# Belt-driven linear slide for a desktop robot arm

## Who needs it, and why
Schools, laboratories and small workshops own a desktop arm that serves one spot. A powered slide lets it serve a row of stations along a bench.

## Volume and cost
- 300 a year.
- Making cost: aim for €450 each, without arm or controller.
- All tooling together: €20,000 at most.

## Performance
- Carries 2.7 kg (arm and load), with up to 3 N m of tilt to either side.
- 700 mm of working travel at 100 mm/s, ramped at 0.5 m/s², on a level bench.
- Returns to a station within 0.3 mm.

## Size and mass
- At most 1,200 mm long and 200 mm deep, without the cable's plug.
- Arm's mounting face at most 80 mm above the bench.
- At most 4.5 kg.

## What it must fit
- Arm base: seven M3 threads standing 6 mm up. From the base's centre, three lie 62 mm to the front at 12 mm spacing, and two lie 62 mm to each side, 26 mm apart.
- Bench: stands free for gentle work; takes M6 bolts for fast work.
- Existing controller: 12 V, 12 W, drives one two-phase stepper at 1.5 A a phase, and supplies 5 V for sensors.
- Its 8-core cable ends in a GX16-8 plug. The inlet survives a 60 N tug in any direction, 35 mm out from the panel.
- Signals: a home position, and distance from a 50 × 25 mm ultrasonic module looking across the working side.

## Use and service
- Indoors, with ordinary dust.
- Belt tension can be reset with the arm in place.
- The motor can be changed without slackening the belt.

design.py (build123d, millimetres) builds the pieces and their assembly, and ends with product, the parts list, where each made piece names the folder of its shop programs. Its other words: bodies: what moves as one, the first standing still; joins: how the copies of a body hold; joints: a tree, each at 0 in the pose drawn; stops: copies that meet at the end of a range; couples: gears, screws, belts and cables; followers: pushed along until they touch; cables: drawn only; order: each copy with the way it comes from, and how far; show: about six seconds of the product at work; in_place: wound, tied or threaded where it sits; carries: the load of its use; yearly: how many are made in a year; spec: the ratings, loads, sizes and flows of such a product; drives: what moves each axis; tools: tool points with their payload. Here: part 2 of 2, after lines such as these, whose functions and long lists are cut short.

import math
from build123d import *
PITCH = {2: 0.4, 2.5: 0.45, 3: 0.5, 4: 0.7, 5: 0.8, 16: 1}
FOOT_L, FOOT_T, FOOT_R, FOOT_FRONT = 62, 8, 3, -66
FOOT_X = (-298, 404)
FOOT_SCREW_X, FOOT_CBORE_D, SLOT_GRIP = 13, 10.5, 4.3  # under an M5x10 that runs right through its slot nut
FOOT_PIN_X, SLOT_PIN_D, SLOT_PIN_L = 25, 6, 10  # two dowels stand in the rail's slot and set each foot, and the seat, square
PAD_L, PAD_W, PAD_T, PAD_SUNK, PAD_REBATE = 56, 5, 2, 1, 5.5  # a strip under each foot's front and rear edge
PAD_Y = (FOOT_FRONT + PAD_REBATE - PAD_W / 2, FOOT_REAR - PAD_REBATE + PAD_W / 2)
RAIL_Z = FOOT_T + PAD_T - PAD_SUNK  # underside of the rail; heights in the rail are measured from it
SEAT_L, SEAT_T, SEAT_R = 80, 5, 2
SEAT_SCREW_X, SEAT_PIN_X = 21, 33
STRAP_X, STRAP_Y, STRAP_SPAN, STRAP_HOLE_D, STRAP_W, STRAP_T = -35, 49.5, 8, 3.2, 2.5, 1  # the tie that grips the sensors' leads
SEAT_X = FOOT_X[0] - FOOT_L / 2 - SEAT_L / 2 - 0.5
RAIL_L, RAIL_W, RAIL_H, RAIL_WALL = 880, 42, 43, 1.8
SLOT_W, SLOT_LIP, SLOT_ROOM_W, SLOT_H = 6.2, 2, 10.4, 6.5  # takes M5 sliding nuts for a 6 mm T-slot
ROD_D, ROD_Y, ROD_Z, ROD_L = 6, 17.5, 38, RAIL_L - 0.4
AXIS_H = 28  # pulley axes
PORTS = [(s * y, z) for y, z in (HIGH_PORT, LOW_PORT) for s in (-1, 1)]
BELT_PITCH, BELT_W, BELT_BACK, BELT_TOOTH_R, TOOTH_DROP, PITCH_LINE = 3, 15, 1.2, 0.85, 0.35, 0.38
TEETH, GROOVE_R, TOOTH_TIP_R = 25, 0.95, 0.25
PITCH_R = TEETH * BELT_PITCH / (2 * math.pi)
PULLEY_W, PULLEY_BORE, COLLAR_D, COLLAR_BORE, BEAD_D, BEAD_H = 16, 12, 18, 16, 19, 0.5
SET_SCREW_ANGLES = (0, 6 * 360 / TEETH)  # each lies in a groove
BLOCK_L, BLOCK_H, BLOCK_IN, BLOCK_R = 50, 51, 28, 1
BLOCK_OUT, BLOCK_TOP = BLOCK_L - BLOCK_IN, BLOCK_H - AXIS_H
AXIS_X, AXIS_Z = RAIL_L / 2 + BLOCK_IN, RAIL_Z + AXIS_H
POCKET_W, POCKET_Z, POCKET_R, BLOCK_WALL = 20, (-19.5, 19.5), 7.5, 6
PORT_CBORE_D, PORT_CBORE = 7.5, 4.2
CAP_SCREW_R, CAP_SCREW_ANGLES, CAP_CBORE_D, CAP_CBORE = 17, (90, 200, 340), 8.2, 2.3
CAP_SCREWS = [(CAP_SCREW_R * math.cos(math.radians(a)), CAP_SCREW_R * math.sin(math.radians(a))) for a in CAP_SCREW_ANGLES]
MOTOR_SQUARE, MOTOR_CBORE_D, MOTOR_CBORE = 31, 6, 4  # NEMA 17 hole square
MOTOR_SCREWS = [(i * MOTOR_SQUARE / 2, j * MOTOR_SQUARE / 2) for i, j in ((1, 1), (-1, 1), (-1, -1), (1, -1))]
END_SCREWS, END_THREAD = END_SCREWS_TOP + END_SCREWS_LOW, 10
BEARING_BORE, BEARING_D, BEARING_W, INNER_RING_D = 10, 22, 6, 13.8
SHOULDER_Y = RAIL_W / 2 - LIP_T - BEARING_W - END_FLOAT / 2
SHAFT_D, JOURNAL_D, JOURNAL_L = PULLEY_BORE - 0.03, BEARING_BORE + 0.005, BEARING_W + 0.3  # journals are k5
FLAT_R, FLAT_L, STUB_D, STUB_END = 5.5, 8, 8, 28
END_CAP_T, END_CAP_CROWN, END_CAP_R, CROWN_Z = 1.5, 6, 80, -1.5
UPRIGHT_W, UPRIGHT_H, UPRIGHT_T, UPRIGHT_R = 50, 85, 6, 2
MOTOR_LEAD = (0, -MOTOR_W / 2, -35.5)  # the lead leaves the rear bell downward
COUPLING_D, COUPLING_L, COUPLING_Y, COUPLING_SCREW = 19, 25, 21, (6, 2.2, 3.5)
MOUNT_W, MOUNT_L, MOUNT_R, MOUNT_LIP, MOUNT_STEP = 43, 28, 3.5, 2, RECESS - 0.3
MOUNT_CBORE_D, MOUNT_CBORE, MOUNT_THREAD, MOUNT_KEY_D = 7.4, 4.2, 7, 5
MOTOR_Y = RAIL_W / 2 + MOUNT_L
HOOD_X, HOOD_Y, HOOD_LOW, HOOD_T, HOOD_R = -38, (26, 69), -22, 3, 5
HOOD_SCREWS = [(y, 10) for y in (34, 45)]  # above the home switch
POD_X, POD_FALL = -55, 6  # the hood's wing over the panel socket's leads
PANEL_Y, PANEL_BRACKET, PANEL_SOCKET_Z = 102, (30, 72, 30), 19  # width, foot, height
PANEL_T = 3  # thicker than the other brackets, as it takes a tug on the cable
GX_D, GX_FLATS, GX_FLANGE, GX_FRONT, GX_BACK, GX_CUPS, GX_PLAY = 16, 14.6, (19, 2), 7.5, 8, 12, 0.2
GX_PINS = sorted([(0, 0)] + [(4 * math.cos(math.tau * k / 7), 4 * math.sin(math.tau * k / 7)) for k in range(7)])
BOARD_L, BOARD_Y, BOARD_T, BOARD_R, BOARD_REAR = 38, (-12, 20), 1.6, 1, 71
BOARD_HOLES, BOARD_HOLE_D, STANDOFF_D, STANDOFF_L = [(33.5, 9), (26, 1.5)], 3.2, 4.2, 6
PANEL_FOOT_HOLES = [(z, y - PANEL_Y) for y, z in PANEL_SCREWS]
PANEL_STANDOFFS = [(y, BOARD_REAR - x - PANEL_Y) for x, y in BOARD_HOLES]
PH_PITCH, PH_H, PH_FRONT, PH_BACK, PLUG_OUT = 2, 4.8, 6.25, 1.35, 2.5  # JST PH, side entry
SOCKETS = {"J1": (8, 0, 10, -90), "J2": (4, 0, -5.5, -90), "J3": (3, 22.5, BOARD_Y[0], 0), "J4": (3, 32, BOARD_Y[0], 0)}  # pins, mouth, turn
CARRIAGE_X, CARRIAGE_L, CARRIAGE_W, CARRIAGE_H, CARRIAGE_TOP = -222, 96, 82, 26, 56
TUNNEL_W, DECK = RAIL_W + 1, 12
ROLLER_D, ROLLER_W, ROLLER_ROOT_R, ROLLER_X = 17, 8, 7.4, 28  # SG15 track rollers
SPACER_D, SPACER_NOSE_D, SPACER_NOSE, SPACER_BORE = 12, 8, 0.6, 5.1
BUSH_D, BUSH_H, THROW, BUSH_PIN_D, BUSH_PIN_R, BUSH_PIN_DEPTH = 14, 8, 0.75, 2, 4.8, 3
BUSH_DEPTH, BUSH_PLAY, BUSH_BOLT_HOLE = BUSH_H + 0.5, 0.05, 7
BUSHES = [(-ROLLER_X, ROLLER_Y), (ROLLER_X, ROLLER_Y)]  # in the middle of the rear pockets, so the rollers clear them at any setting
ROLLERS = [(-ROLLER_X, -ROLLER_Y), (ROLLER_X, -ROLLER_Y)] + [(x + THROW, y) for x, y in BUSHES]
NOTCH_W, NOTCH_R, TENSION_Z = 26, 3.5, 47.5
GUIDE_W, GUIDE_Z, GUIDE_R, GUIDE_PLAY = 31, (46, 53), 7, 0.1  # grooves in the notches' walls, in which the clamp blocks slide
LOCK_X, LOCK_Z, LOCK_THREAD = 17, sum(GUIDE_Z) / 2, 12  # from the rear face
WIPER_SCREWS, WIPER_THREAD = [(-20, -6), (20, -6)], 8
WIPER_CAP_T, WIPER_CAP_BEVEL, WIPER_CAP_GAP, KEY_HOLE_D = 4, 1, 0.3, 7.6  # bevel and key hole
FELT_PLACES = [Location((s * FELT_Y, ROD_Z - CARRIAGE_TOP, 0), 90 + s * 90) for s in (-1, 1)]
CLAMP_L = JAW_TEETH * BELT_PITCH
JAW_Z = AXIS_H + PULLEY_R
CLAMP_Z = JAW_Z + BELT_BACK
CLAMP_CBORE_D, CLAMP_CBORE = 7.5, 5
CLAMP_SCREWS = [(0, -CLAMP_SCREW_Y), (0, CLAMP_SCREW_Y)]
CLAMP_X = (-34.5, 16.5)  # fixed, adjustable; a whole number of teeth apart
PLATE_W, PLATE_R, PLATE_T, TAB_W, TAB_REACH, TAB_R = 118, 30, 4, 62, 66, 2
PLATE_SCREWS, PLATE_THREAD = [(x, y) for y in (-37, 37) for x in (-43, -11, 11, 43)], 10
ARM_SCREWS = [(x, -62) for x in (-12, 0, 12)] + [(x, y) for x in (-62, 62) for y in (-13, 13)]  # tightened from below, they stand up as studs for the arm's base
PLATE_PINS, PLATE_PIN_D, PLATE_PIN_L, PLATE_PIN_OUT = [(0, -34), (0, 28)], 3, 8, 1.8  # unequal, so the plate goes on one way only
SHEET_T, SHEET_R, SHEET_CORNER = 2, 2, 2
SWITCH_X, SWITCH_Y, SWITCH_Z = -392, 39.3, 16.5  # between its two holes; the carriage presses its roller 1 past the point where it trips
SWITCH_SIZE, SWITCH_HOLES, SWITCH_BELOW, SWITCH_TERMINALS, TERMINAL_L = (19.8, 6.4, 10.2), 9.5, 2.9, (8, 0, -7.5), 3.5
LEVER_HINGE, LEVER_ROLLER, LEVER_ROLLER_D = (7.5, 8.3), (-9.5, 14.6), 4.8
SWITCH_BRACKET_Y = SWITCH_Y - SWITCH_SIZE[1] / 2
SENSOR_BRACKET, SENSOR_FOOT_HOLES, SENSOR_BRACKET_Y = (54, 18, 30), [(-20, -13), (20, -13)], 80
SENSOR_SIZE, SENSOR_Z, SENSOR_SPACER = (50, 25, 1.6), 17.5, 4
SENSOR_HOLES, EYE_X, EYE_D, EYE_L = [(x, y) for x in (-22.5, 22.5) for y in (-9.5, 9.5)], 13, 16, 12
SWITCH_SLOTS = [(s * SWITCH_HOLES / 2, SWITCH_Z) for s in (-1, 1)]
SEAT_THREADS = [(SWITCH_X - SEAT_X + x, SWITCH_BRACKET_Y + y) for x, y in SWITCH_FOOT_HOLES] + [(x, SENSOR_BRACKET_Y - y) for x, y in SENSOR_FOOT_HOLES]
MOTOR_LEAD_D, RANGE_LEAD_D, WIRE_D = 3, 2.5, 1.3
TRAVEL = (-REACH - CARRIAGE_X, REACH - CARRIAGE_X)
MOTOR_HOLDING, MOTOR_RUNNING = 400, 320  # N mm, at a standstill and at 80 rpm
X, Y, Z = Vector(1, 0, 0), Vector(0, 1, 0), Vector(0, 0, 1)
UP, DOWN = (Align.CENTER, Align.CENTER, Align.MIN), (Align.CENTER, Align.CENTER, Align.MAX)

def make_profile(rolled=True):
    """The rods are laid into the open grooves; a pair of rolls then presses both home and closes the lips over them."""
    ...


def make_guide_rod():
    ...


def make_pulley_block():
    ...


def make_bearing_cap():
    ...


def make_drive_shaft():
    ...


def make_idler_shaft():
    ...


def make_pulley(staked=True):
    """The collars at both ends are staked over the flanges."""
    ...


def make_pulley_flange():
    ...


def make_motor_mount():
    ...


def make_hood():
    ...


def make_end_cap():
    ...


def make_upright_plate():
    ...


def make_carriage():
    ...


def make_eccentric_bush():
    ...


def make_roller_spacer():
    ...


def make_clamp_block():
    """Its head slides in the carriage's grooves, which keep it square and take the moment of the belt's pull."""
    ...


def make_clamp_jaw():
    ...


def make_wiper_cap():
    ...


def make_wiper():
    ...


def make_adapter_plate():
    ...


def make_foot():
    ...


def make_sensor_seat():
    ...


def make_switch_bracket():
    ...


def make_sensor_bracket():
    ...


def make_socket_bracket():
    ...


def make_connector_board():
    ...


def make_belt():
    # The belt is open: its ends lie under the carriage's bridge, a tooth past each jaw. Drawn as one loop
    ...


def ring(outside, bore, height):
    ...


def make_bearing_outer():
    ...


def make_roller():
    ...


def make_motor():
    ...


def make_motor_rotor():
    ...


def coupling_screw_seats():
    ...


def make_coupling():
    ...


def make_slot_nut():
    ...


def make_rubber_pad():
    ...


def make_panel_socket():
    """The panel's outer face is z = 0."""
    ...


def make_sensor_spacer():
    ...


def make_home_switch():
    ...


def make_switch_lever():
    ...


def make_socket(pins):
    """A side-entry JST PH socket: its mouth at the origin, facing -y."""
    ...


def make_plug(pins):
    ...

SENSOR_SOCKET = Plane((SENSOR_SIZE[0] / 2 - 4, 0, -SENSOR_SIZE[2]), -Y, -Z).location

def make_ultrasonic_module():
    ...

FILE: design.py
def socket_screw(head, d, length, key, top, depth):
    """A screw from the half section of its head; the hexagon socket is key across, from top down."""
    tip = 0.12 * d
    with BuildPart() as screw:
        with BuildSketch(Plane.XZ):
            Polygon((0, -length), (d / 2 - tip, -length), (d / 2, tip - length), *head, (0, top), align=None)
        revolve(axis=Axis.Z)
        with BuildSketch(Plane.XY.offset(top)):
            RegularPolygon(key / 2, 6, major_radius=False)
        extrude(amount=-depth, mode=Mode.SUBTRACT)
    return screw.part


def cap_screw(d, length):
    r, key = {2: (1.9, 1.5), 2.5: (2.25, 2), 3: (2.75, 2.5), 4: (3.5, 3)}[d]
    return socket_screw([(d / 2, 0), (r, 0), (r, 0.9 * d), (0.9 * r, d)], d, length, key, d, 0.55 * d)


def button_screw(d, length):
    r, h, key = 0.95 * d, 0.55 * d, {3: 2, 4: 2.5, 5: 3}[d]
    return socket_screw([(d / 2, 0), (r, 0), (r, 0.15 * h), (0.9 * r, 0.4 * h), (0.68 * r, 0.76 * h), (0.41 * r, h)], d, length, key, h, 0.6 * h)


def sunk_screw(d, length):
    return socket_screw([(d / 2, -0.62 * d), (1.12 * d, 0)], d, length, {3: 2, 4: 2.5}[d], 0, 0.44 * d)


def set_screw(d, length):
    return socket_screw([(d / 2, 0)], d, length, d / 2, 0, 0.52 * d)


def hex_nut(d, across, height):
    with BuildPart() as nut:
        with BuildSketch():
            RegularPolygon(across / 2, 6, major_radius=False)
            Circle(d / 2, mode=Mode.SUBTRACT)
        extrude(amount=height)
    return nut.part


def dowel(d, length):
    with BuildPart() as pin:
        Cylinder(d / 2, length, align=UP)
        chamfer(pin.edges().filter_by(GeomType.CIRCLE), d / 10)
    return pin.part


def make_cable_tie():
    """Through both holes in the seat, under it and over the leads."""
    inner, high = STRAP_SPAN - STRAP_T, SEAT_T + RANGE_LEAD_D + 0.1
    with BuildPart() as tie:
        with BuildSketch(Plane.YZ):
            with Locations((0, high / 2 - SEAT_T)):
                RectangleRounded(inner + 2 * STRAP_T, high + 2 * STRAP_T, STRAP_T)
                Rectangle(inner, high, mode=Mode.SUBTRACT)
        extrude(amount=STRAP_W / 2, both=True)
        with Locations((0, STRAP_SPAN / 4, high - SEAT_T)):  # its ratchet head
            Box(4.5, 4.5, 3.5, align=UP)
    return tie.part


# Places


def facing(at, z_dir, x_dir=None):
    return Plane(origin=at, x_dir=x_dir, z_dir=z_dir).location


def point(place, *at):
    return tuple((place * Pos(*at)).position)


rail_at = Pos(0, 0, RAIL_Z)
carriage_at = Pos(CARRIAGE_X, 0, RAIL_Z + CARRIAGE_TOP)
blocks_at = [Pos(-AXIS_X, 0, AXIS_Z), Pos(AXIS_X, 0, AXIS_Z) * Rot(0, 0, 180)]
shafts_at = [facing((s * AXIS_X, 0, AXIS_Z), Y, -Z) for s in (-1, 1)]
cheeks_at = [facing((-AXIS_X, -RAIL_W / 2, AXIS_Z), -Y, X), facing((AXIS_X, -RAIL_W / 2, AXIS_Z), -Y, X), facing((AXIS_X, RAIL_W / 2, AXIS_Z), Y, -X)]
mount_at = facing((-AXIS_X, RAIL_W / 2, AXIS_Z), Y, -X)
motor_at = facing((-AXIS_X, MOTOR_Y, AXIS_Z), -Y, X)
coupling_at = facing((-AXIS_X, COUPLING_Y, AXIS_Z), Y, -X)
upright_at = facing((-AXIS_X - BLOCK_OUT, 0, AXIS_Z), -X, -Y)
end_caps_at = [upright_at * Pos(0, 0, UPRIGHT_T), facing((AXIS_X + BLOCK_OUT, 0, AXIS_Z), X, Y)]
wiper_caps_at = [carriage_at * facing((s * CARRIAGE_L / 2, 0, 0), s * X, s * Y) for s in (-1, 1)]
rollers_at = [Pos(CARRIAGE_X + x, y, RAIL_Z + ROD_Z) for x, y in ROLLERS]
clamps_at = [rail_at * Pos(CARRIAGE_X + CLAMP_X[0], 0, 0) * Rot(0, 0, 180), rail_at * Pos(CARRIAGE_X + CLAMP_X[1], -GUIDE_PLAY / 2, 0)]
socket_bracket_at = facing((-AXIS_X - MOUNT_W / 2, PANEL_Y, AXIS_Z), -X, Z)
panel_socket_at = socket_bracket_at * facing((0, 0, PANEL_SOCKET_Z), Y, X)
board_at = facing((-AXIS_X - MOUNT_W / 2 - STANDOFF_L, BOARD_REAR, AXIS_Z), -X, -Y)
sockets_at = {ref: board_at * Location((x, y, BOARD_T), turn) for ref, (pins, x, y, turn) in SOCKETS.items()}
switch_at = Pos(SWITCH_X, SWITCH_Y, RAIL_Z + SWITCH_Z)
switch_bracket_at = Pos(SWITCH_X, SWITCH_BRACKET_Y, RAIL_Z)
sensor_bracket_at = Pos(SEAT_X, SENSOR_BRACKET_Y, RAIL_Z) * Rot(0, 0, 180)
sensor_at = facing((SEAT_X, SENSOR_BRACKET_Y - SENSOR_SPACER, RAIL_Z + SENSOR_Z), Y, X)
under_rail = [(x, FOOT_T, FOOT_SCREW_X, FOOT_PIN_X) for x in FOOT_X] + [(SEAT_X, SEAT_T, SEAT_SCREW_X, SEAT_PIN_X)]
slot_screws_at = [rail_at * Pos(x, 0, 0) * Rot(0, 0, turn) * Pos(screw, 0, 0) for x, _, screw, _ in under_rail for turn in (180, 0)]
slot_pins_at = [rail_at * Pos(x + s * pin, 0, -thickness) for x, thickness, _, pin in under_rail for s in (-1, 1)]
FLIP = Rot(180, 0, 0)

if __name__ == "__main__":
    rod, block, bearing_cap, pulley, flange, end_cap = make_guide_rod(), make_pulley_block(), make_bearing_cap(), make_pulley(), make_pulley_flange(), make_end_cap()
    bush, spacer, clamp_block, clamp_jaw, wiper_cap, wiper = make_eccentric_bush(), make_roller_spacer(), make_clamp_block(), make_clamp_jaw(), make_wiper_cap(), make_wiper()
    foot, pad, slot_nut, roller, bearing_outer, sensor_plug = make_foot(), make_rubber_pad(), make_slot_nut(), make_roller(), make_bearing_outer(), make_plug(3)
    bearing_inner, roller_inner = ring(INNER_RING_D, BEARING_BORE, BEARING_W), ring(SPACER_NOSE_D, 5.02, ROLLER_W)
    board_spacer, sensor_spacer = ring(STANDOFF_D, 3, STANDOFF_L), make_sensor_spacer()
    bearings_at = [shaft * Pos(0, 0, z) for shaft in shafts_at for z in (-SHOULDER_Y - BEARING_W, SHOULDER_Y)]
    assembly = Compound(children=[
        rail_at * make_profile(),  # Profile-1
        *[rail_at * facing((0, s * ROD_Y, ROD_Z), X) * rod for s in (-1, 1)],  # Guide rod
        *[place * block for place in blocks_at],  # Pulley block
        *[place * facing((BLOCK_IN - BLOCK_WALL, y, z - AXIS_H), -X) * cap_screw(4, 16) for place in blocks_at for y, z in PORTS[:2]],  # Short block screw
        *[place * facing((PORT_CBORE - BLOCK_OUT, y, z - AXIS_H), -X) * cap_screw(4, 55) for place in blocks_at for y, z in PORTS[2:]],  # Long block screw
        shafts_at[0] * make_drive_shaft(),  # Drive shaft-1
        shafts_at[1] * make_idler_shaft(),  # Idler shaft-1
        *[place * pulley for place in shafts_at],  # Pulley
        *[place * side * Pos(0, 0, PULLEY_W / 2) * flange for place in shafts_at for side in (FLIP, Location())],  # Pulley flange
        *[place * Rot(0, 0, a) * facing((r + 4, 0, 0), X) * set_screw(3, 4) for place in shafts_at for a, r in zip(SET_SCREW_ANGLES, (FLAT_R, SHAFT_D / 2))],  # Set screw
        *[place * bearing_inner for place in bearings_at],  # Bearing inner ring
        *[place * bearing_outer for place in bearings_at],  # Bearing outer ring
        *[place * bearing_cap for place in cheeks_at],  # Bearing cap
        *[place * Pos(x, y, -CAP_CBORE) * button_screw(4, 8) for place in cheeks_at for x, y in CAP_SCREWS],  # Bearing cap screw
        Pos(0, 0, AXIS_Z) * make_belt(),  # Belt-1
        coupling_at * make_coupling(),  # Coupling-1
        *[coupling_at * seat.location * cap_screw(2.5, 8) for seat in coupling_screw_seats()],  # Coupling screw
        mount_at * make_motor_mount(),  # Motor mount-1
        *[mount_at * Pos(x, y, MOUNT_L - MOUNT_CBORE) * cap_screw(4, 35) for x, y in CAP_SCREWS],  # Mount screw
        motor_at * make_motor(),  # Motor-1
        motor_at * make_motor_rotor(),  # Motor rotor-1
        *[cheeks_at[0] * Pos(x, y, -MOTOR_CBORE) * cap_screw(3, 70) for x, y in MOTOR_SCREWS],  # Motor screw
        upright_at * make_upright_plate(),  # Upright plate-1
        *[place * end_cap for place in end_caps_at],  # End cap
        *[end_caps_at[0] * Pos(x, y, END_CAP_T) * cap_screw(3, 16) for x, y in END_SCREWS],  # Upright screw
        *[end_caps_at[1] * Pos(x, y, END_CAP_T) * cap_screw(3, 8) for x, y in END_SCREWS],  # End cap screw
        carriage_at * make_carriage(),  # Carriage-1
        *[carriage_at * Pos(x, y, BUSH_H - BUSH_DEPTH) * bush for x, y in BUSHES],  # Eccentric bush
        *[carriage_at * Pos(x, y, -DECK) * spacer for x, y in ROLLERS],  # Roller spacer
        *[place * roller for place in rollers_at],  # Roller
        *[place * Pos(0, 0, -ROLLER_W / 2) * roller_inner for place in rollers_at],  # Roller inner ring
        *[place * Pos(0, 0, -ROLLER_W / 2) * FLIP * button_screw(5, 20) for place in rollers_at],  # Roller bolt
        *[place * wiper_cap for place in wiper_caps_at],  # Wiper cap
        *[place * pocket * wiper for place in wiper_caps_at for pocket in FELT_PLACES],  # Wiper
        *[place * Pos(x, y, WIPER_CAP_T) * sunk_screw(3, 10) for place in wiper_caps_at for x, y in WIPER_SCREWS],  # Wiper cap screw
        *[place * Pos(0, 0, JAW_Z) * clamp_jaw for place in clamps_at],  # Clamp jaw
        *[place * Pos(0, 0, CLAMP_Z) * clamp_block for place in clamps_at],  # Clamp block
        *[place * Pos(x, y, GUIDE_Z[1]) * button_screw(3, 18) for place in clamps_at for x, y in CLAMP_SCREWS],  # Clamp screw
        rail_at * facing((CARRIAGE_X + CLAMP_X[0] - CLAMP_L / 2 + CLAMP_CBORE, 0, TENSION_Z), -X) * cap_screw(4, 25),  # Anchor screw-1
        rail_at * facing((CARRIAGE_X + CLAMP_X[1] + CLAMP_L / 2 - CLAMP_CBORE, 0, TENSION_Z), X) * cap_screw(4, 30),  # Tension screw-1
        rail_at * facing((CARRIAGE_X + LOCK_X, GUIDE_W / 2 - GUIDE_PLAY + LOCK_THREAD, LOCK_Z), Y) * set_screw(4, LOCK_THREAD),  # Lock screw-1
        *[carriage_at * Pos(x, y, PLATE_PIN_OUT - PLATE_PIN_L) * dowel(PLATE_PIN_D, PLATE_PIN_L) for x, y in PLATE_PINS],  # Plate pin
        carriage_at * make_adapter_plate(),  # Adapter plate-1
        *[carriage_at * Pos(x, y, PLATE_T) * sunk_screw(4, 12) for x, y in PLATE_SCREWS],  # Plate screw
        *[carriage_at * Pos(x, y) * FLIP * cap_screw(3, 10) for x, y in ARM_SCREWS],  # Arm screw
        *[Pos(x, 0, RAIL_Z - FOOT_T) * foot for x in FOOT_X],  # Foot
        *[Pos(x, y, PAD_T) * pad for x in FOOT_X for y in PAD_Y],  # Rubber pad
        Pos(SEAT_X, 0, RAIL_Z - SEAT_T) * make_sensor_seat(),  # Sensor seat-1
        *[place * dowel(SLOT_PIN_D, SLOT_PIN_L) for place in slot_pins_at],  # Slot pin
        *[place * Pos(0, 0, SLOT_LIP) * slot_nut for place in slot_screws_at],  # Slot nut
        *[place * Pos(0, 0, -SLOT_GRIP) * FLIP * button_screw(5, 10) for place in slot_screws_at],  # Slot screw
        switch_bracket_at * make_switch_bracket(),  # Switch bracket-1
        switch_at * make_home_switch(),  # Home switch-1
        switch_at * make_switch_lever(),  # Switch lever-1
        *[switch_at * facing((x, SWITCH_SIZE[1] / 2, 0), Y) * cap_screw(2, 10) for x, z in SWITCH_SLOTS],  # Switch screw
        *[switch_bracket_at * facing((x, -SHEET_T, z), -Y, X) * hex_nut(2, 4, 1.6) for x, z in SWITCH_SLOTS],  # Switch nut
        sensor_bracket_at * make_sensor_bracket(),  # Sensor bracket-1
        sensor_at * make_ultrasonic_module(),  # Ultrasonic module-1
        *[sensor_at * Pos(x, y) * sensor_spacer for x, y in SENSOR_HOLES],  # Sensor spacer
        *[sensor_at * Pos(x, y, -SENSOR_SIZE[2]) * FLIP * cap_screw(2, 4) for x, y in SENSOR_HOLES],  # Sensor screw
        *[rail_at * Pos(SEAT_X + x, y, SHEET_T) * button_screw(3, 6) for x, y in SEAT_THREADS],  # Bracket screw
        socket_bracket_at * make_socket_bracket(),  # Socket bracket-1
        *[socket_bracket_at * Pos(x, y, PANEL_T) * button_screw(3, 8) for x, y in PANEL_FOOT_HOLES],  # Socket bracket screw
        panel_socket_at * make_panel_socket(),  # Panel socket-1
        panel_socket_at * Pos(0, 0, -PANEL_T) * FLIP * hex_nut(GX_D, 19, 3),  # Panel nut-1
        board_at * make_connector_board(),  # Connector board-1
        *[socket_bracket_at * Pos(x, y) * board_spacer for x, y in PANEL_STANDOFFS],  # Board spacer
        *[board_at * Pos(x, y, BOARD_T) * button_screw(3, 6) for x, y in BOARD_HOLES],  # Board screw
        sockets_at["J1"] * make_socket(8),  # Controller socket-1
        sockets_at["J2"] * make_socket(4),  # Motor socket-1
        *[sockets_at[ref] * make_socket(3) for ref in ("J3", "J4")],  # Sensor socket
        sockets_at["J1"] * make_plug(8),  # Controller plug-1
        sockets_at["J2"] * make_plug(4),  # Motor plug-1
        *[place * sensor_plug for place in (sockets_at["J3"], sockets_at["J4"], sensor_at * SENSOR_SOCKET)],  # Sensor plug
        rail_at * Pos(SEAT_X + STRAP_X, STRAP_Y) * make_cable_tie(),  # Cable tie-1
        blocks_at[0] * make_hood(),  # Hood-1
        *[blocks_at[0] * facing((MOUNT_W / 2 + HOOD_T, y, z), X) * button_screw(3, 8) for y, z in HOOD_SCREWS],  # Hood screw
    ])


def copies(name, *numbers):
    return [f"{name}-{n}" for n in numbers]


def every(name, count):
    return copies(name, *range(1, count + 1))


def made(folder, material, finish, **more):
    return {"folder": folder, "material": material, "finish": finish, **more}


def put(names, way, travel):
    return {"put": [names] if isinstance(names, str) else names, "from": tuple(way), "travel": travel}


def female(d, start, end):
    return {"male": False, "d": d, "pitch": PITCH[d], "from": start, "to": end}


def on_shaft(k):
    """The copies that turn with pulley k."""
    return [f"Pulley-{k}", *(c for name in ("Pulley flange", "Set screw", "Bearing inner ring") for c in copies(name, 2 * k - 1, 2 * k))]


def shaft_order(k, shaft):
    """Flanges are staked on the pulley; pulley and bearings go on the shaft."""
    front, rear = 2 * k - 1, 2 * k
    return [
        {"group": f"pulley {k}", "steps": [{"put": [f"Pulley-{k}"]}, put(f"Pulley flange-{front}", -Y, 5), put(f"Pulley flange-{rear}", Y, 5)]},
        {"put": [shaft]}, put(f"@pulley {k}", -Y, 35),
        *[put(f"Set screw-{n}", Vector(point(shafts_at[0] * Rot(0, 0, a), 1, 0, 0)) - shafts_at[0].position, 10) for n, a in zip((front, rear), SET_SCREW_ANGLES)],
        put([f"Bearing inner ring-{front}", f"Bearing outer ring-{front}"], -Y, 10), put([f"Bearing inner ring-{rear}", f"Bearing outer ring-{rear}"], Y, 22),
    ]


def lead(d, finish, *through):
    return {"d": d, "finish": finish, "through": [("frame", at, tuple(way)) for at, way in through]}


def plug_end(place, across=0):
    return point(place, across, -PLUG_OUT, PH_H / 2)


def switch_wire(pin, terminal, y, finish):
    start, end = plug_end(sockets_at["J3"], pin * PH_PITCH), point(switch_at, terminal, 0, -SWITCH_BELOW - TERMINAL_L)
    run, bend = RAIL_Z + WIRE_D / 2 + 0.1, (y - SWITCH_Y) / 2
    return lead(WIRE_D, finish, (start, -Z), ((start[0] + 12, start[1], run), X), ((SEAT_X - SEAT_L / 2 - 30, start[1], run), X), ((SEAT_X + STRAP_X - 3, y, run), X),
                ((end[0] - bend, y, run), X), ((end[0], y - bend, run), -Y), ((end[0], end[1], run + bend), Z), (end, Z))


ALUMINIUM, BLACK, SCREW_BLACK, BRIGHT = "aluminium 6061-T6", "#2e2e30 anodised aluminium", "blackened steel", "zinc steel"
MOTOR = "stepper motor NEMA 17, 42x40, two-phase 1.8 deg, 1.5 A a phase on a 12 V driver, 0.4 N m holding"
ROLLER = "U-groove track roller bearing SG15 5x17x8, sealed, for a 6 mm rod"
SWITCH = "micro switch with roller lever 20x10x6.4, 5 V 0.1 A"

# Supply rails and leads; the controller, with the stepper driver and the power switch, is a separate box on 12 V.
#   Its 8-core cable screws onto the panel socket (4 A a pin), whose bracket takes every pull; eight soldered wires lead on to J1.
#   12 V, 1.5 A a phase, chopped by the controller's driver: J1 pins 5 to 8 -> J2 -> 4-core lead -> motor (JST PH bears 2 A)
#   5 V, 0.1 A, from the controller: J1 pins 1 and 2 -> resettable fuse -> J3, J4
#   Home switch: two wires -> J3 -> pull-up and filter -> J1 pin 3 -> the controller's limit input
#   Ultrasonic module, 5 V 8 mA: 3-core lead -> J4 -> J1 pin 4 -> the controller's range input
motor_lead, motor_plug = point(motor_at * Pos(MOTOR_LEAD), 0, -1.5, 0), plug_end(sockets_at["J2"])
range_start, range_end = plug_end(sockets_at["J4"]), plug_end(sensor_at * SENSOR_SOCKET)
range_run = (STRAP_Y + 1.6, RAIL_Z + RANGE_LEAD_D / 2 + 0.05)
cables = [
    *[lead(WIRE_D, f"{colour} plastic", (plug_end(sockets_at["J1"], (3.5 - k) * PH_PITCH), Y), (point(panel_socket_at, *pin, -GX_CUPS), Y))
      for k, (pin, colour) in enumerate(zip(GX_PINS, ("blue", "red", "green", "grey", "white", "yellow", "black", "orange")))],
    lead(MOTOR_LEAD_D, "black rubber", (motor_lead, -Z), ((motor_lead[0] - 11, motor_lead[1], motor_lead[2] - 11), -X), ((motor_plug[0], motor_lead[1], motor_plug[2] - 11), Z), (motor_plug, -Y)),
    lead(RANGE_LEAD_D, "black rubber", (range_start, -Z), ((range_start[0] + 16, range_start[1], RAIL_Z - 3), X), ((-AXIS_X + 20, range_run[0], RAIL_Z - 3), X),
         ((SEAT_X - SEAT_L / 2 - 8, *range_run), X), ((range_end[0], *range_run), X),
         ((range_end[0] + 13, (range_run[0] + range_end[1]) / 2, (range_run[1] + range_end[2]) / 2), (Y * 4 + Z * 3) / 5), (range_end, -X)),
    switch_wire(0, SWITCH_TERMINALS[0], STRAP_Y - 0.7, "yellow plastic"),  # soldered to the common terminal
    switch_wire(1, SWITCH_TERMINALS[2], STRAP_Y - 2.2, "black plastic"),  # and to the normally closed one, so a broken wire reads as tripped
]

product = {
    "name": "Belt-driven linear slide for a desktop robot arm",
    "yearly": 300,
    "pieces": {
        "Profile": made("profile", "aluminium 6063-T6", "#e9dfc2 anodised aluminium", set=True),
        "Guide rod": made("guide_rod", "hardened shaft steel", "chrome"),
        "Pulley block": made("pulley_block", ALUMINIUM, BLACK),
        "Bearing cap": made("bearing_cap", ALUMINIUM, BLACK),
        "Drive shaft": made("drive_shaft", "stainless steel 303", "stainless steel"),
        "Idler shaft": made("idler_shaft", "stainless steel 303", "stainless steel"),
        "Pulley": made("pulley", ALUMINIUM, "aluminium", set=True),
        "Pulley flange": made("pulley_flange", "aluminium 5052-H32", "aluminium"),
        "Motor mount": made("motor_mount", ALUMINIUM, BLACK),
        "Hood": made("hood", "PA12", "black plastic"),
        "End cap": made("end_cap", "ABS", "black plastic"),
        "Upright plate": made("upright_plate", ALUMINIUM, BLACK),
        "Carriage": made("carriage", ALUMINIUM, BLACK),
        "Eccentric bush": made("eccentric_bush", "stainless steel 303", "stainless steel"),
        "Roller spacer": made("roller_spacer", "stainless steel 303", "stainless steel"),
        "Wiper cap": made("wiper_cap", "acetal (POM)", "black plastic"),
        "Wiper": made("wiper", "felt", "grey felt"),
        "Clamp block": made("clamp_block", ALUMINIUM, "aluminium"),
        "Clamp jaw": made("clamp_jaw", ALUMINIUM, "aluminium"),
        "Adapter plate": made("adapter_plate", ALUMINIUM, BLACK),
        "Foot": made("foot", ALUMINIUM, BLACK),
        "Sensor seat": made("sensor_seat", ALUMINIUM, BLACK),
        "Switch bracket": made("switch_bracket", "steel DC01", "zinc steel"),
        "Sensor bracket": made("sensor_bracket", "steel DC01", "zinc steel"),
        "Socket bracket": made("socket_bracket", "steel DC01", "zinc steel"),
        "Connector board": made("connector_board", "FR4", "green plastic"),
        "Belt": {"bought": "timing belt HTD 3M, 15 wide, open-ended, polyurethane with steel cords, 1920 long", "material": "TPU", "finish": "#f1eee4 plastic", "grams": 70},
        "Motor": {"bought": MOTOR, "finish": "dark grey paint", "material": "steel", "grams": 225, "threads": [female(3, (x, y, 0), (x, y, -5)) for x, y in MOTOR_SCREWS]},
        "Motor rotor": {"bought": MOTOR, "finish": "steel", "material": "steel", "grams": 55},
        "Coupling": {"bought": "clamp beam coupling 19x25, bores 5 and 8, 1 N m", "finish": "aluminium", "material": "aluminium", "grams": 14,
                     "threads": [female(2.5, point(seat.location, 0, 0, -2.6), point(seat.location, 0, 0, -9)) for seat in coupling_screw_seats()]},
        "Bearing inner ring": {"bought": "BEARING 6900", "finish": "chrome"},
        "Bearing outer ring": {"bought": "BEARING 6900", "finish": SCREW_BLACK},
        "Roller": {"bought": ROLLER, "finish": "chrome", "material": "bearing steel 100Cr6", "grams": 7},
        "Roller inner ring": {"bought": ROLLER, "finish": "chrome", "material": "bearing steel 100Cr6", "grams": 2},
        "Home switch": {"bought": SWITCH, "finish": "black plastic", "material": "PBT-GF30", "grams": 1.6},
        "Switch lever": {"bought": SWITCH, "finish": "stainless steel", "material": "stainless steel 304", "grams": 0.4},
        "Ultrasonic module": {"bought": "ultrasonic ranging sensor module 50x25, 40 kHz, 5 V 8 mA", "finish": "blue plastic", "material": "FR4", "grams": 13},
        "Panel socket": {"bought": "panel socket GX16-8, screw-locked, 12 V power and signal inlet, 4 A", "finish": "chrome", "material": "zinc", "grams": 9,
                         "threads": [{"male": True, "d": GX_D, "pitch": 1, "from": (0, 0, 0), "to": (0, 0, -GX_BACK)}]},
        "Panel nut": {"bought": "panel nut M16x1, 19 across flats, 3 thick", "finish": "chrome", "material": "brass", "grams": 2.5, "threads": [female(GX_D, (0, 0, 0), (0, 0, 3))]},
        "Controller socket": {"bought": "socket JST S8B-PH-K, 2 A", "finish": "white plastic", "material": "PA6", "grams": 0.8},
        "Motor socket": {"bought": "socket JST S4B-PH-K, 2 A", "finish": "white plastic", "material": "PA6", "grams": 0.4},
        "Sensor socket": {"bought": "socket JST S3B-PH-K, 2 A", "finish": "white plastic", "material": "PA6", "grams": 0.3},
        "Controller plug": {"bought": "plug JST PHR-8, 2 A", "finish": "white plastic", "material": "PA6", "grams": 0.5},
        "Motor plug": {"bought": "plug JST PHR-4, 2 A", "finish": "white plastic", "material": "PA6", "grams": 0.3},
        "Sensor plug": {"bought": "plug JST PHR-3, 2 A", "finish": "white plastic", "material": "PA6", "grams": 0.2},
        "Board spacer": {"bought": f"STANDOFF M3x{STANDOFF_L}"},
        "Sensor spacer": {"bought": "brass hexagon standoff M2x4, with a stud 3 long", "finish": "brass", "material": "brass", "grams": 0.4,
                          "threads": [female(2, (0, 0, 0), (0, 0, SENSOR_SPACER - 1)), {**female(2, (0, 0, SENSOR_SPACER), (0, 0, SENSOR_SPACER + 3)), "male": True}]},
        "Slot nut": {"bought": "T-slot nut M5 with spring ball, slot 6", "finish": BRIGHT, "material": "steel", "grams": 4.5, "threads": [female(5, (0, 0, -1.2), (0, 0, 3.5))]},
        "Slot pin": {"bought": f"ISO2338 {SLOT_PIN_D}x{SLOT_PIN_L}"},
        "Plate pin": {"bought": f"ISO2338 {PLATE_PIN_D}x{PLATE_PIN_L}"},
        "Rubber pad": {"bought": f"self-adhesive rubber strip {PAD_L}x{PAD_W}x{PAD_T}", "finish": "black rubber", "material": "rubber", "grams": 0.7},
        "Switch nut": {"bought": "ISO4032 M2"},
        "Cable tie": {"bought": "cable tie 2.5x100, nylon", "finish": "black plastic", "material": "PA6", "grams": 0.1},

        **{name: {"bought": size, "finish": finish} for name, size, finish in (
            ("Short block screw", "ISO4762 M4x16", BRIGHT), ("Long block screw", "ISO4762 M4x55", BRIGHT), ("Set screw", "ISO4026 M3x4", SCREW_BLACK),
            ("Bearing cap screw", "ISO7380 M4x8", BRIGHT), ("Coupling screw", "ISO4762 M2.5x8", SCREW_BLACK), ("Motor screw", "ISO4762 M3x70", SCREW_BLACK),
            ("Upright screw", "ISO4762 M3x16", SCREW_BLACK), ("End cap screw", "ISO4762 M3x8", SCREW_BLACK), ("Roller bolt", "ISO7380 M5x20", BRIGHT),
            ("Wiper cap screw", "ISO10642 M3x10", SCREW_BLACK), ("Clamp screw", "ISO7380 M3x18", SCREW_BLACK), ("Anchor screw", "ISO4762 M4x25", BRIGHT),
            ("Tension screw", "ISO4762 M4x30", BRIGHT), ("Plate screw", "ISO10642 M4x12", SCREW_BLACK), ("Arm screw", "ISO4762 M3x10", SCREW_BLACK),
            ("Slot screw", "ISO7380 M5x10", BRIGHT), ("Switch screw", "ISO4762 M2x10", SCREW_BLACK), ("Sensor screw", "ISO4762 M2x4", SCREW_BLACK),
            ("Bracket screw", "ISO7380 M3x6", SCREW_BLACK), ("Board screw", "ISO7380 M3x6", SCREW_BLACK), ("Hood screw", "ISO7380 M3x8", SCREW_BLACK),
            ("Mount screw", "ISO4762 M4x35", BRIGHT), ("Socket bracket screw", "ISO7380 M3x8", SCREW_BLACK), ("Lock screw", f"ISO4026 M4x{LOCK_THREAD}", SCREW_BLACK))},
    },
    "bodies": {
        "frame": ["Profile-1"],
        "carriage": ["Carriage-1", "Adapter plate-1", "Anchor screw-1", "Tension screw-1", "Lock screw-1", *every("Plate pin", 2), *every("Plate screw", 8), *every("Arm screw", 7),
                     *(c for name in ("Eccentric bush", "Wiper cap", "Clamp jaw", "Clamp block") for c in every(name, 2)),
                     *(c for name in ("Roller spacer", "Roller inner ring", "Roller bolt", "Wiper", "Wiper cap screw", "Clamp screw") for c in every(name, 4))],
        "drive shaft": ["Drive shaft-1", *on_shaft(1), "Coupling-1", *every("Coupling screw", 2), "Motor rotor-1"],
        "idler shaft": ["Idler shaft-1", *on_shaft(2)],
        **{f"roller {k}": [f"Roller-{k}"] for k in (1, 2, 3, 4)},
        "switch lever": ["Switch lever-1"],
    },
    "joins": [
        *[(rod, "Profile-1", "crimp") for rod in every("Guide rod", 2)],  # the grooves' lips are rolled onto the rods
        *[(f"Pulley-{(k + 1) // 2}", f"Pulley flange-{k}", "stake") for k in (1, 2, 3, 4)],
        *[(f"Bearing inner ring-{k}", "Drive shaft-1" if k < 3 else "Idler shaft-1", "press") for k in (1, 2, 3, 4)],
        *[(f"Slot pin-{2 * k + n}", piece, "press") for k, piece in enumerate((*every("Foot", 2), "Sensor seat-1")) for n in (1, 2)],
        *[(pin, "Carriage-1", "press") for pin in every("Plate pin", 2)], *[(standoff, "Socket bracket-1", "press") for standoff in every("Board spacer", 2)],
        ("Coupling-1", "Drive shaft-1", "clamp"), ("Coupling-1", "Motor rotor-1", "clamp"),
        *[(f"Rubber pad-{k}", f"Foot-{(k + 1) // 2}", "glue") for k in (1, 2, 3, 4)],  # self-adhesive
        *[(socket, "Connector board-1", "solder") for socket in ("Controller socket-1", "Motor socket-1", *every("Sensor socket", 2))],
        ("Motor plug-1", "Motor socket-1", "press"), ("Sensor plug-1", "Sensor socket-1", "press"), ("Sensor plug-2", "Sensor socket-2", "press"),
        ("Sensor plug-3", "Ultrasonic module-1", "press"), ("Controller plug-1", "Controller socket-1", "press"),
    ],
    "joints": [
        {"name": "slide", "type": "slide", "on": "frame", "moves": "carriage", "at": (CARRIAGE_X, 0, RAIL_Z + ROD_Z), "axis": (1, 0, 0), "range": TRAVEL},
        {"name": "drive pulley", "type": "hinge", "on": "frame", "moves": "drive shaft", "at": (-AXIS_X, 0, AXIS_Z), "axis": (0, 1, 0)},
        {"name": "idler pulley", "type": "hinge", "on": "frame", "moves": "idler shaft", "at": (AXIS_X, 0, AXIS_Z), "axis": (0, 1, 0)},
        *[{"name": f"roller {k}", "type": "hinge", "on": "carriage", "moves": f"roller {k}", "at": tuple(place.position), "axis": (0, 0, 1)} for k, place in enumerate(rollers_at, 1)],
        {"name": "home switch", "type": "hinge", "on": "frame", "moves": "switch lever", "at": point(switch_at, LEVER_HINGE[0], 0, LEVER_HINGE[1]), "axis": (0, 1, 0), "range": (-15, 0)},
    ],
    "stops": [{"joint": "slide", "at": TRAVEL[k], "between": (f"Wiper cap-{k + 1}", f"Pulley block-{k + 1}")} for k in (0, 1)],
    "couples": [
        {"follows": "drive pulley", "drive": "slide", "between": ("Pulley-1", "Clamp jaw-1"), "belt": "Belt-1", "ratio": 360 / (TEETH * BELT_PITCH)},
        {"follows": "idler pulley", "drive": "drive pulley", "between": ("Pulley-2", "Pulley-1"), "belt": "Belt-1", "ratio": 1},
        *[{"follows": f"roller {k}", "drive": "slide", "between": (f"Roller-{k}", f"Guide rod-{(k + 1) // 2}"), "friction": True} for k in (1, 2, 3, 4)],
    ],
    "followers": [{"joint": "home switch", "between": ("Switch lever-1", "Wiper cap-1", "Carriage-1"), "toward": 1}],
    "drives": [{"joint": "slide", "by": ("Motor-1", "Motor rotor-1"), "rated": round(MOTOR_RUNNING / PITCH_R), "peak": round(MOTOR_HOLDING / PITCH_R - 0.5), "speed": 100, "brake": False}],
    "tools": [{"on": "Adapter plate-1", "at": point(carriage_at, 0, 0, PLATE_T), "payload_kg": 2.7}],
    "carries": [{"on": ["Adapter plate-1"], "newtons": 27}],
    "cables": cables,
    "order": [  # set screws, coupling screws, roller bolts, clamp screws and switch nuts go in with medium thread locker
        {"put": ["Profile-1"]},
        put("Guide rod-1", -Y, 10), put("Guide rod-2", Y, 10),
        put(copies("Slot nut", 1, 2, 5, 6), -X, 180), put(copies("Slot nut", 3, 4), X, 70),
        *[step for k, piece in enumerate((*every("Foot", 2), "Sensor seat-1")) for step in (
            {"group": f"under {k}", "steps": [{"put": [piece]}, put(copies("Slot pin", 2 * k + 1, 2 * k + 2), Z, 15)]}, put(f"@under {k}", -Z, 10))],
        put(every("Slot screw", 6), -Z, 20), put(every("Rubber pad", 4), -Z, 5),
        {"group": "carriage", "steps": [
            {"put": ["Carriage-1"]}, put(every("Plate pin", 2), Z, 10), put(every("Eccentric bush", 2), Z, 12), put(every("Roller spacer", 4), -Z, 20),
            *[put([f"Roller-{k}", f"Roller inner ring-{k}"], -Z, 20) for k in (1, 2, 3, 4)], put(every("Roller bolt", 4), -Z, 30),
            *[step for k, way in ((1, -X), (2, X)) for step in (  # each jaw hangs open on its screws until the belt is in
                {"group": f"clamp {k}", "steps": [{"put": [f"Clamp jaw-{k}"]}, put(f"Clamp block-{k}", Z, 15), put(copies("Clamp screw", 2 * k - 1, 2 * k), Z, 25)]},
                put(f"@clamp {k}", way, 50))],
            put("Anchor screw-1", -X, 40), put("Tension screw-1", X, 60), put("Lock screw-1", Y, 30),
            *[step for k, way in ((1, -X), (2, X)) for step in (
                {"group": f"wipers {k}", "steps": [{"put": [f"Wiper cap-{k}"]}, put(copies("Wiper", 2 * k - 1, 2 * k), -way, 6)]},
                put(f"@wipers {k}", way, 10), put(copies("Wiper cap screw", 2 * k - 1, 2 * k), way, 15))]]},
        put("@carriage", -X, 280),
        *[step for k, way in ((1, -X), (2, X)) for step in (
            put(f"Pulley block-{k}", way, 20), put(copies("Short block screw", 2 * k - 1, 2 * k), way, 65), put(copies("Long block screw", 2 * k - 1, 2 * k), way, 65))],
        put("Bearing cap-1", -Y, 15), put("Bearing cap-2", -Y, 15), put(every("Bearing cap screw", 6), -Y, 15),
        {"group": "drive shaft", "steps": [*shaft_order(1, "Drive shaft-1"), put("Coupling-1", Y, 15), put("Coupling screw-1", Z, 20)]},
        put("@drive shaft", Y, 45),
        {"group": "idler shaft", "steps": shaft_order(2, "Idler shaft-1")},
        put("@idler shaft", Y, 45), put("Bearing cap-3", Y, 15), put(copies("Bearing cap screw", 7, 8, 9), Y, 15),
        put("Motor mount-1", Y, 40), put(every("Mount screw", 3), Y, 40),
        # The belt is pushed through the hollow, up the far block's ramp and out at its open end, then round each pulley and into its jaw.
        # It is tensioned through the wiper cap's key hole and locked from the carriage's rear face; both are reached with the arm in place.
        {"put": ["Belt-1"], "in_place": "threaded"},
        put(["Motor-1", "Motor rotor-1"], Y, 25), put(every("Motor screw", 4), -Y, 75), put("Coupling screw-2", Z, 35),
        put("Upright plate-1", -X, 10), put("End cap-1", -X, 10), put(every("Upright screw", 4), -X, 25), put("End cap-2", X, 10), put(every("End cap screw", 4), X, 15),
        {"group": "socket", "steps": [{"put": ["Socket bracket-1"]}, put(every("Board spacer", 2), X, 10), put("Panel socket-1", Y, 15), put("Panel nut-1", -Y, 15)]},
        put("@socket", -X, 15), put(every("Socket bracket screw", 2), -X, 15),
        {"group": "board", "steps": [{"put": ["Connector board-1"]}, put(["Controller socket-1", "Motor socket-1", *every("Sensor socket", 2)], -X, 10)]},
        put("@board", -X, 15), put(every("Board screw", 2), -X, 20),
        put(["Controller plug-1", "Motor plug-1"], Y, 8), put(copies("Sensor plug", 1, 2), -Z, 10),
        put("Hood-1", Z, 50), put(every("Hood screw", 2), X, 12),
        {"group": "home switch", "steps": [{"put": ["Switch bracket-1"]}, put(["Home switch-1", "Switch lever-1"], Y, 15), put(every("Switch screw", 2), Y, 15), put(every("Switch nut", 2), -Y, 5)]},
        put("@home switch", Z, 50), put(copies("Bracket screw", 1, 2), Z, 50),
        {"group": "range sensor", "steps": [{"put": ["Sensor bracket-1"]}, put(every("Sensor spacer", 4), -Y, 10), put("Ultrasonic module-1", -Y, 20), put(every("Sensor screw", 4), -Y, 15)]},
        put("@range sensor", Z, 40), put(copies("Bracket screw", 3, 4), Z, 40),
        put("Sensor plug-3", X, 10),
        {"put": ["Cable tie-1"], "in_place": "tied"},
        {"group": "plate", "steps": [{"put": ["Adapter plate-1"]}, put(every("Arm screw", 7), -Z, 15)]},
        put("@plate", Z, 15), put(every("Plate screw", 8), Z, 20),
    ],
    "show": [
        {"move": {"slide": -355 - CARRIAGE_X}, "seconds": 1.4},
        {"move": {"slide": 350 - CARRIAGE_X}, "seconds": 3.4},
        {"move": {"slide": 100 - CARRIAGE_X}, "seconds": 1.3},
        {"move": {"slide": 0}, "seconds": 1.5},
    ],
    # Unbolted, it stands under the loaded arm at full reach, 3 N m of roll, to either side; for fast work it is bolted down through its feet.
    "spec": {"size": [2 * AXIS_X - POD_X + BLOCK_OUT + END_CAP_CROWN, PANEL_Y + GX_FRONT + TAB_REACH, RAIL_Z + UPRIGHT_H], "grams": 4030, "volts": 12, "watts": 12,
             "mates": [("Motor mount-1", "NEMA 17")],
             "loads": [*[{"on": "Adapter plate-1", "newtons": 27, "way": (0, 0, -1), "at": point(carriage_at, 0, y, PLATE_T)} for y in (111, -111)],
                       {"on": "Panel socket-1", "newtons": 60, "way": (-1, 0, 0), "at": point(panel_socket_at, 0, 0, 35)}]},  # a tug on the cable, at the plug's tail
}
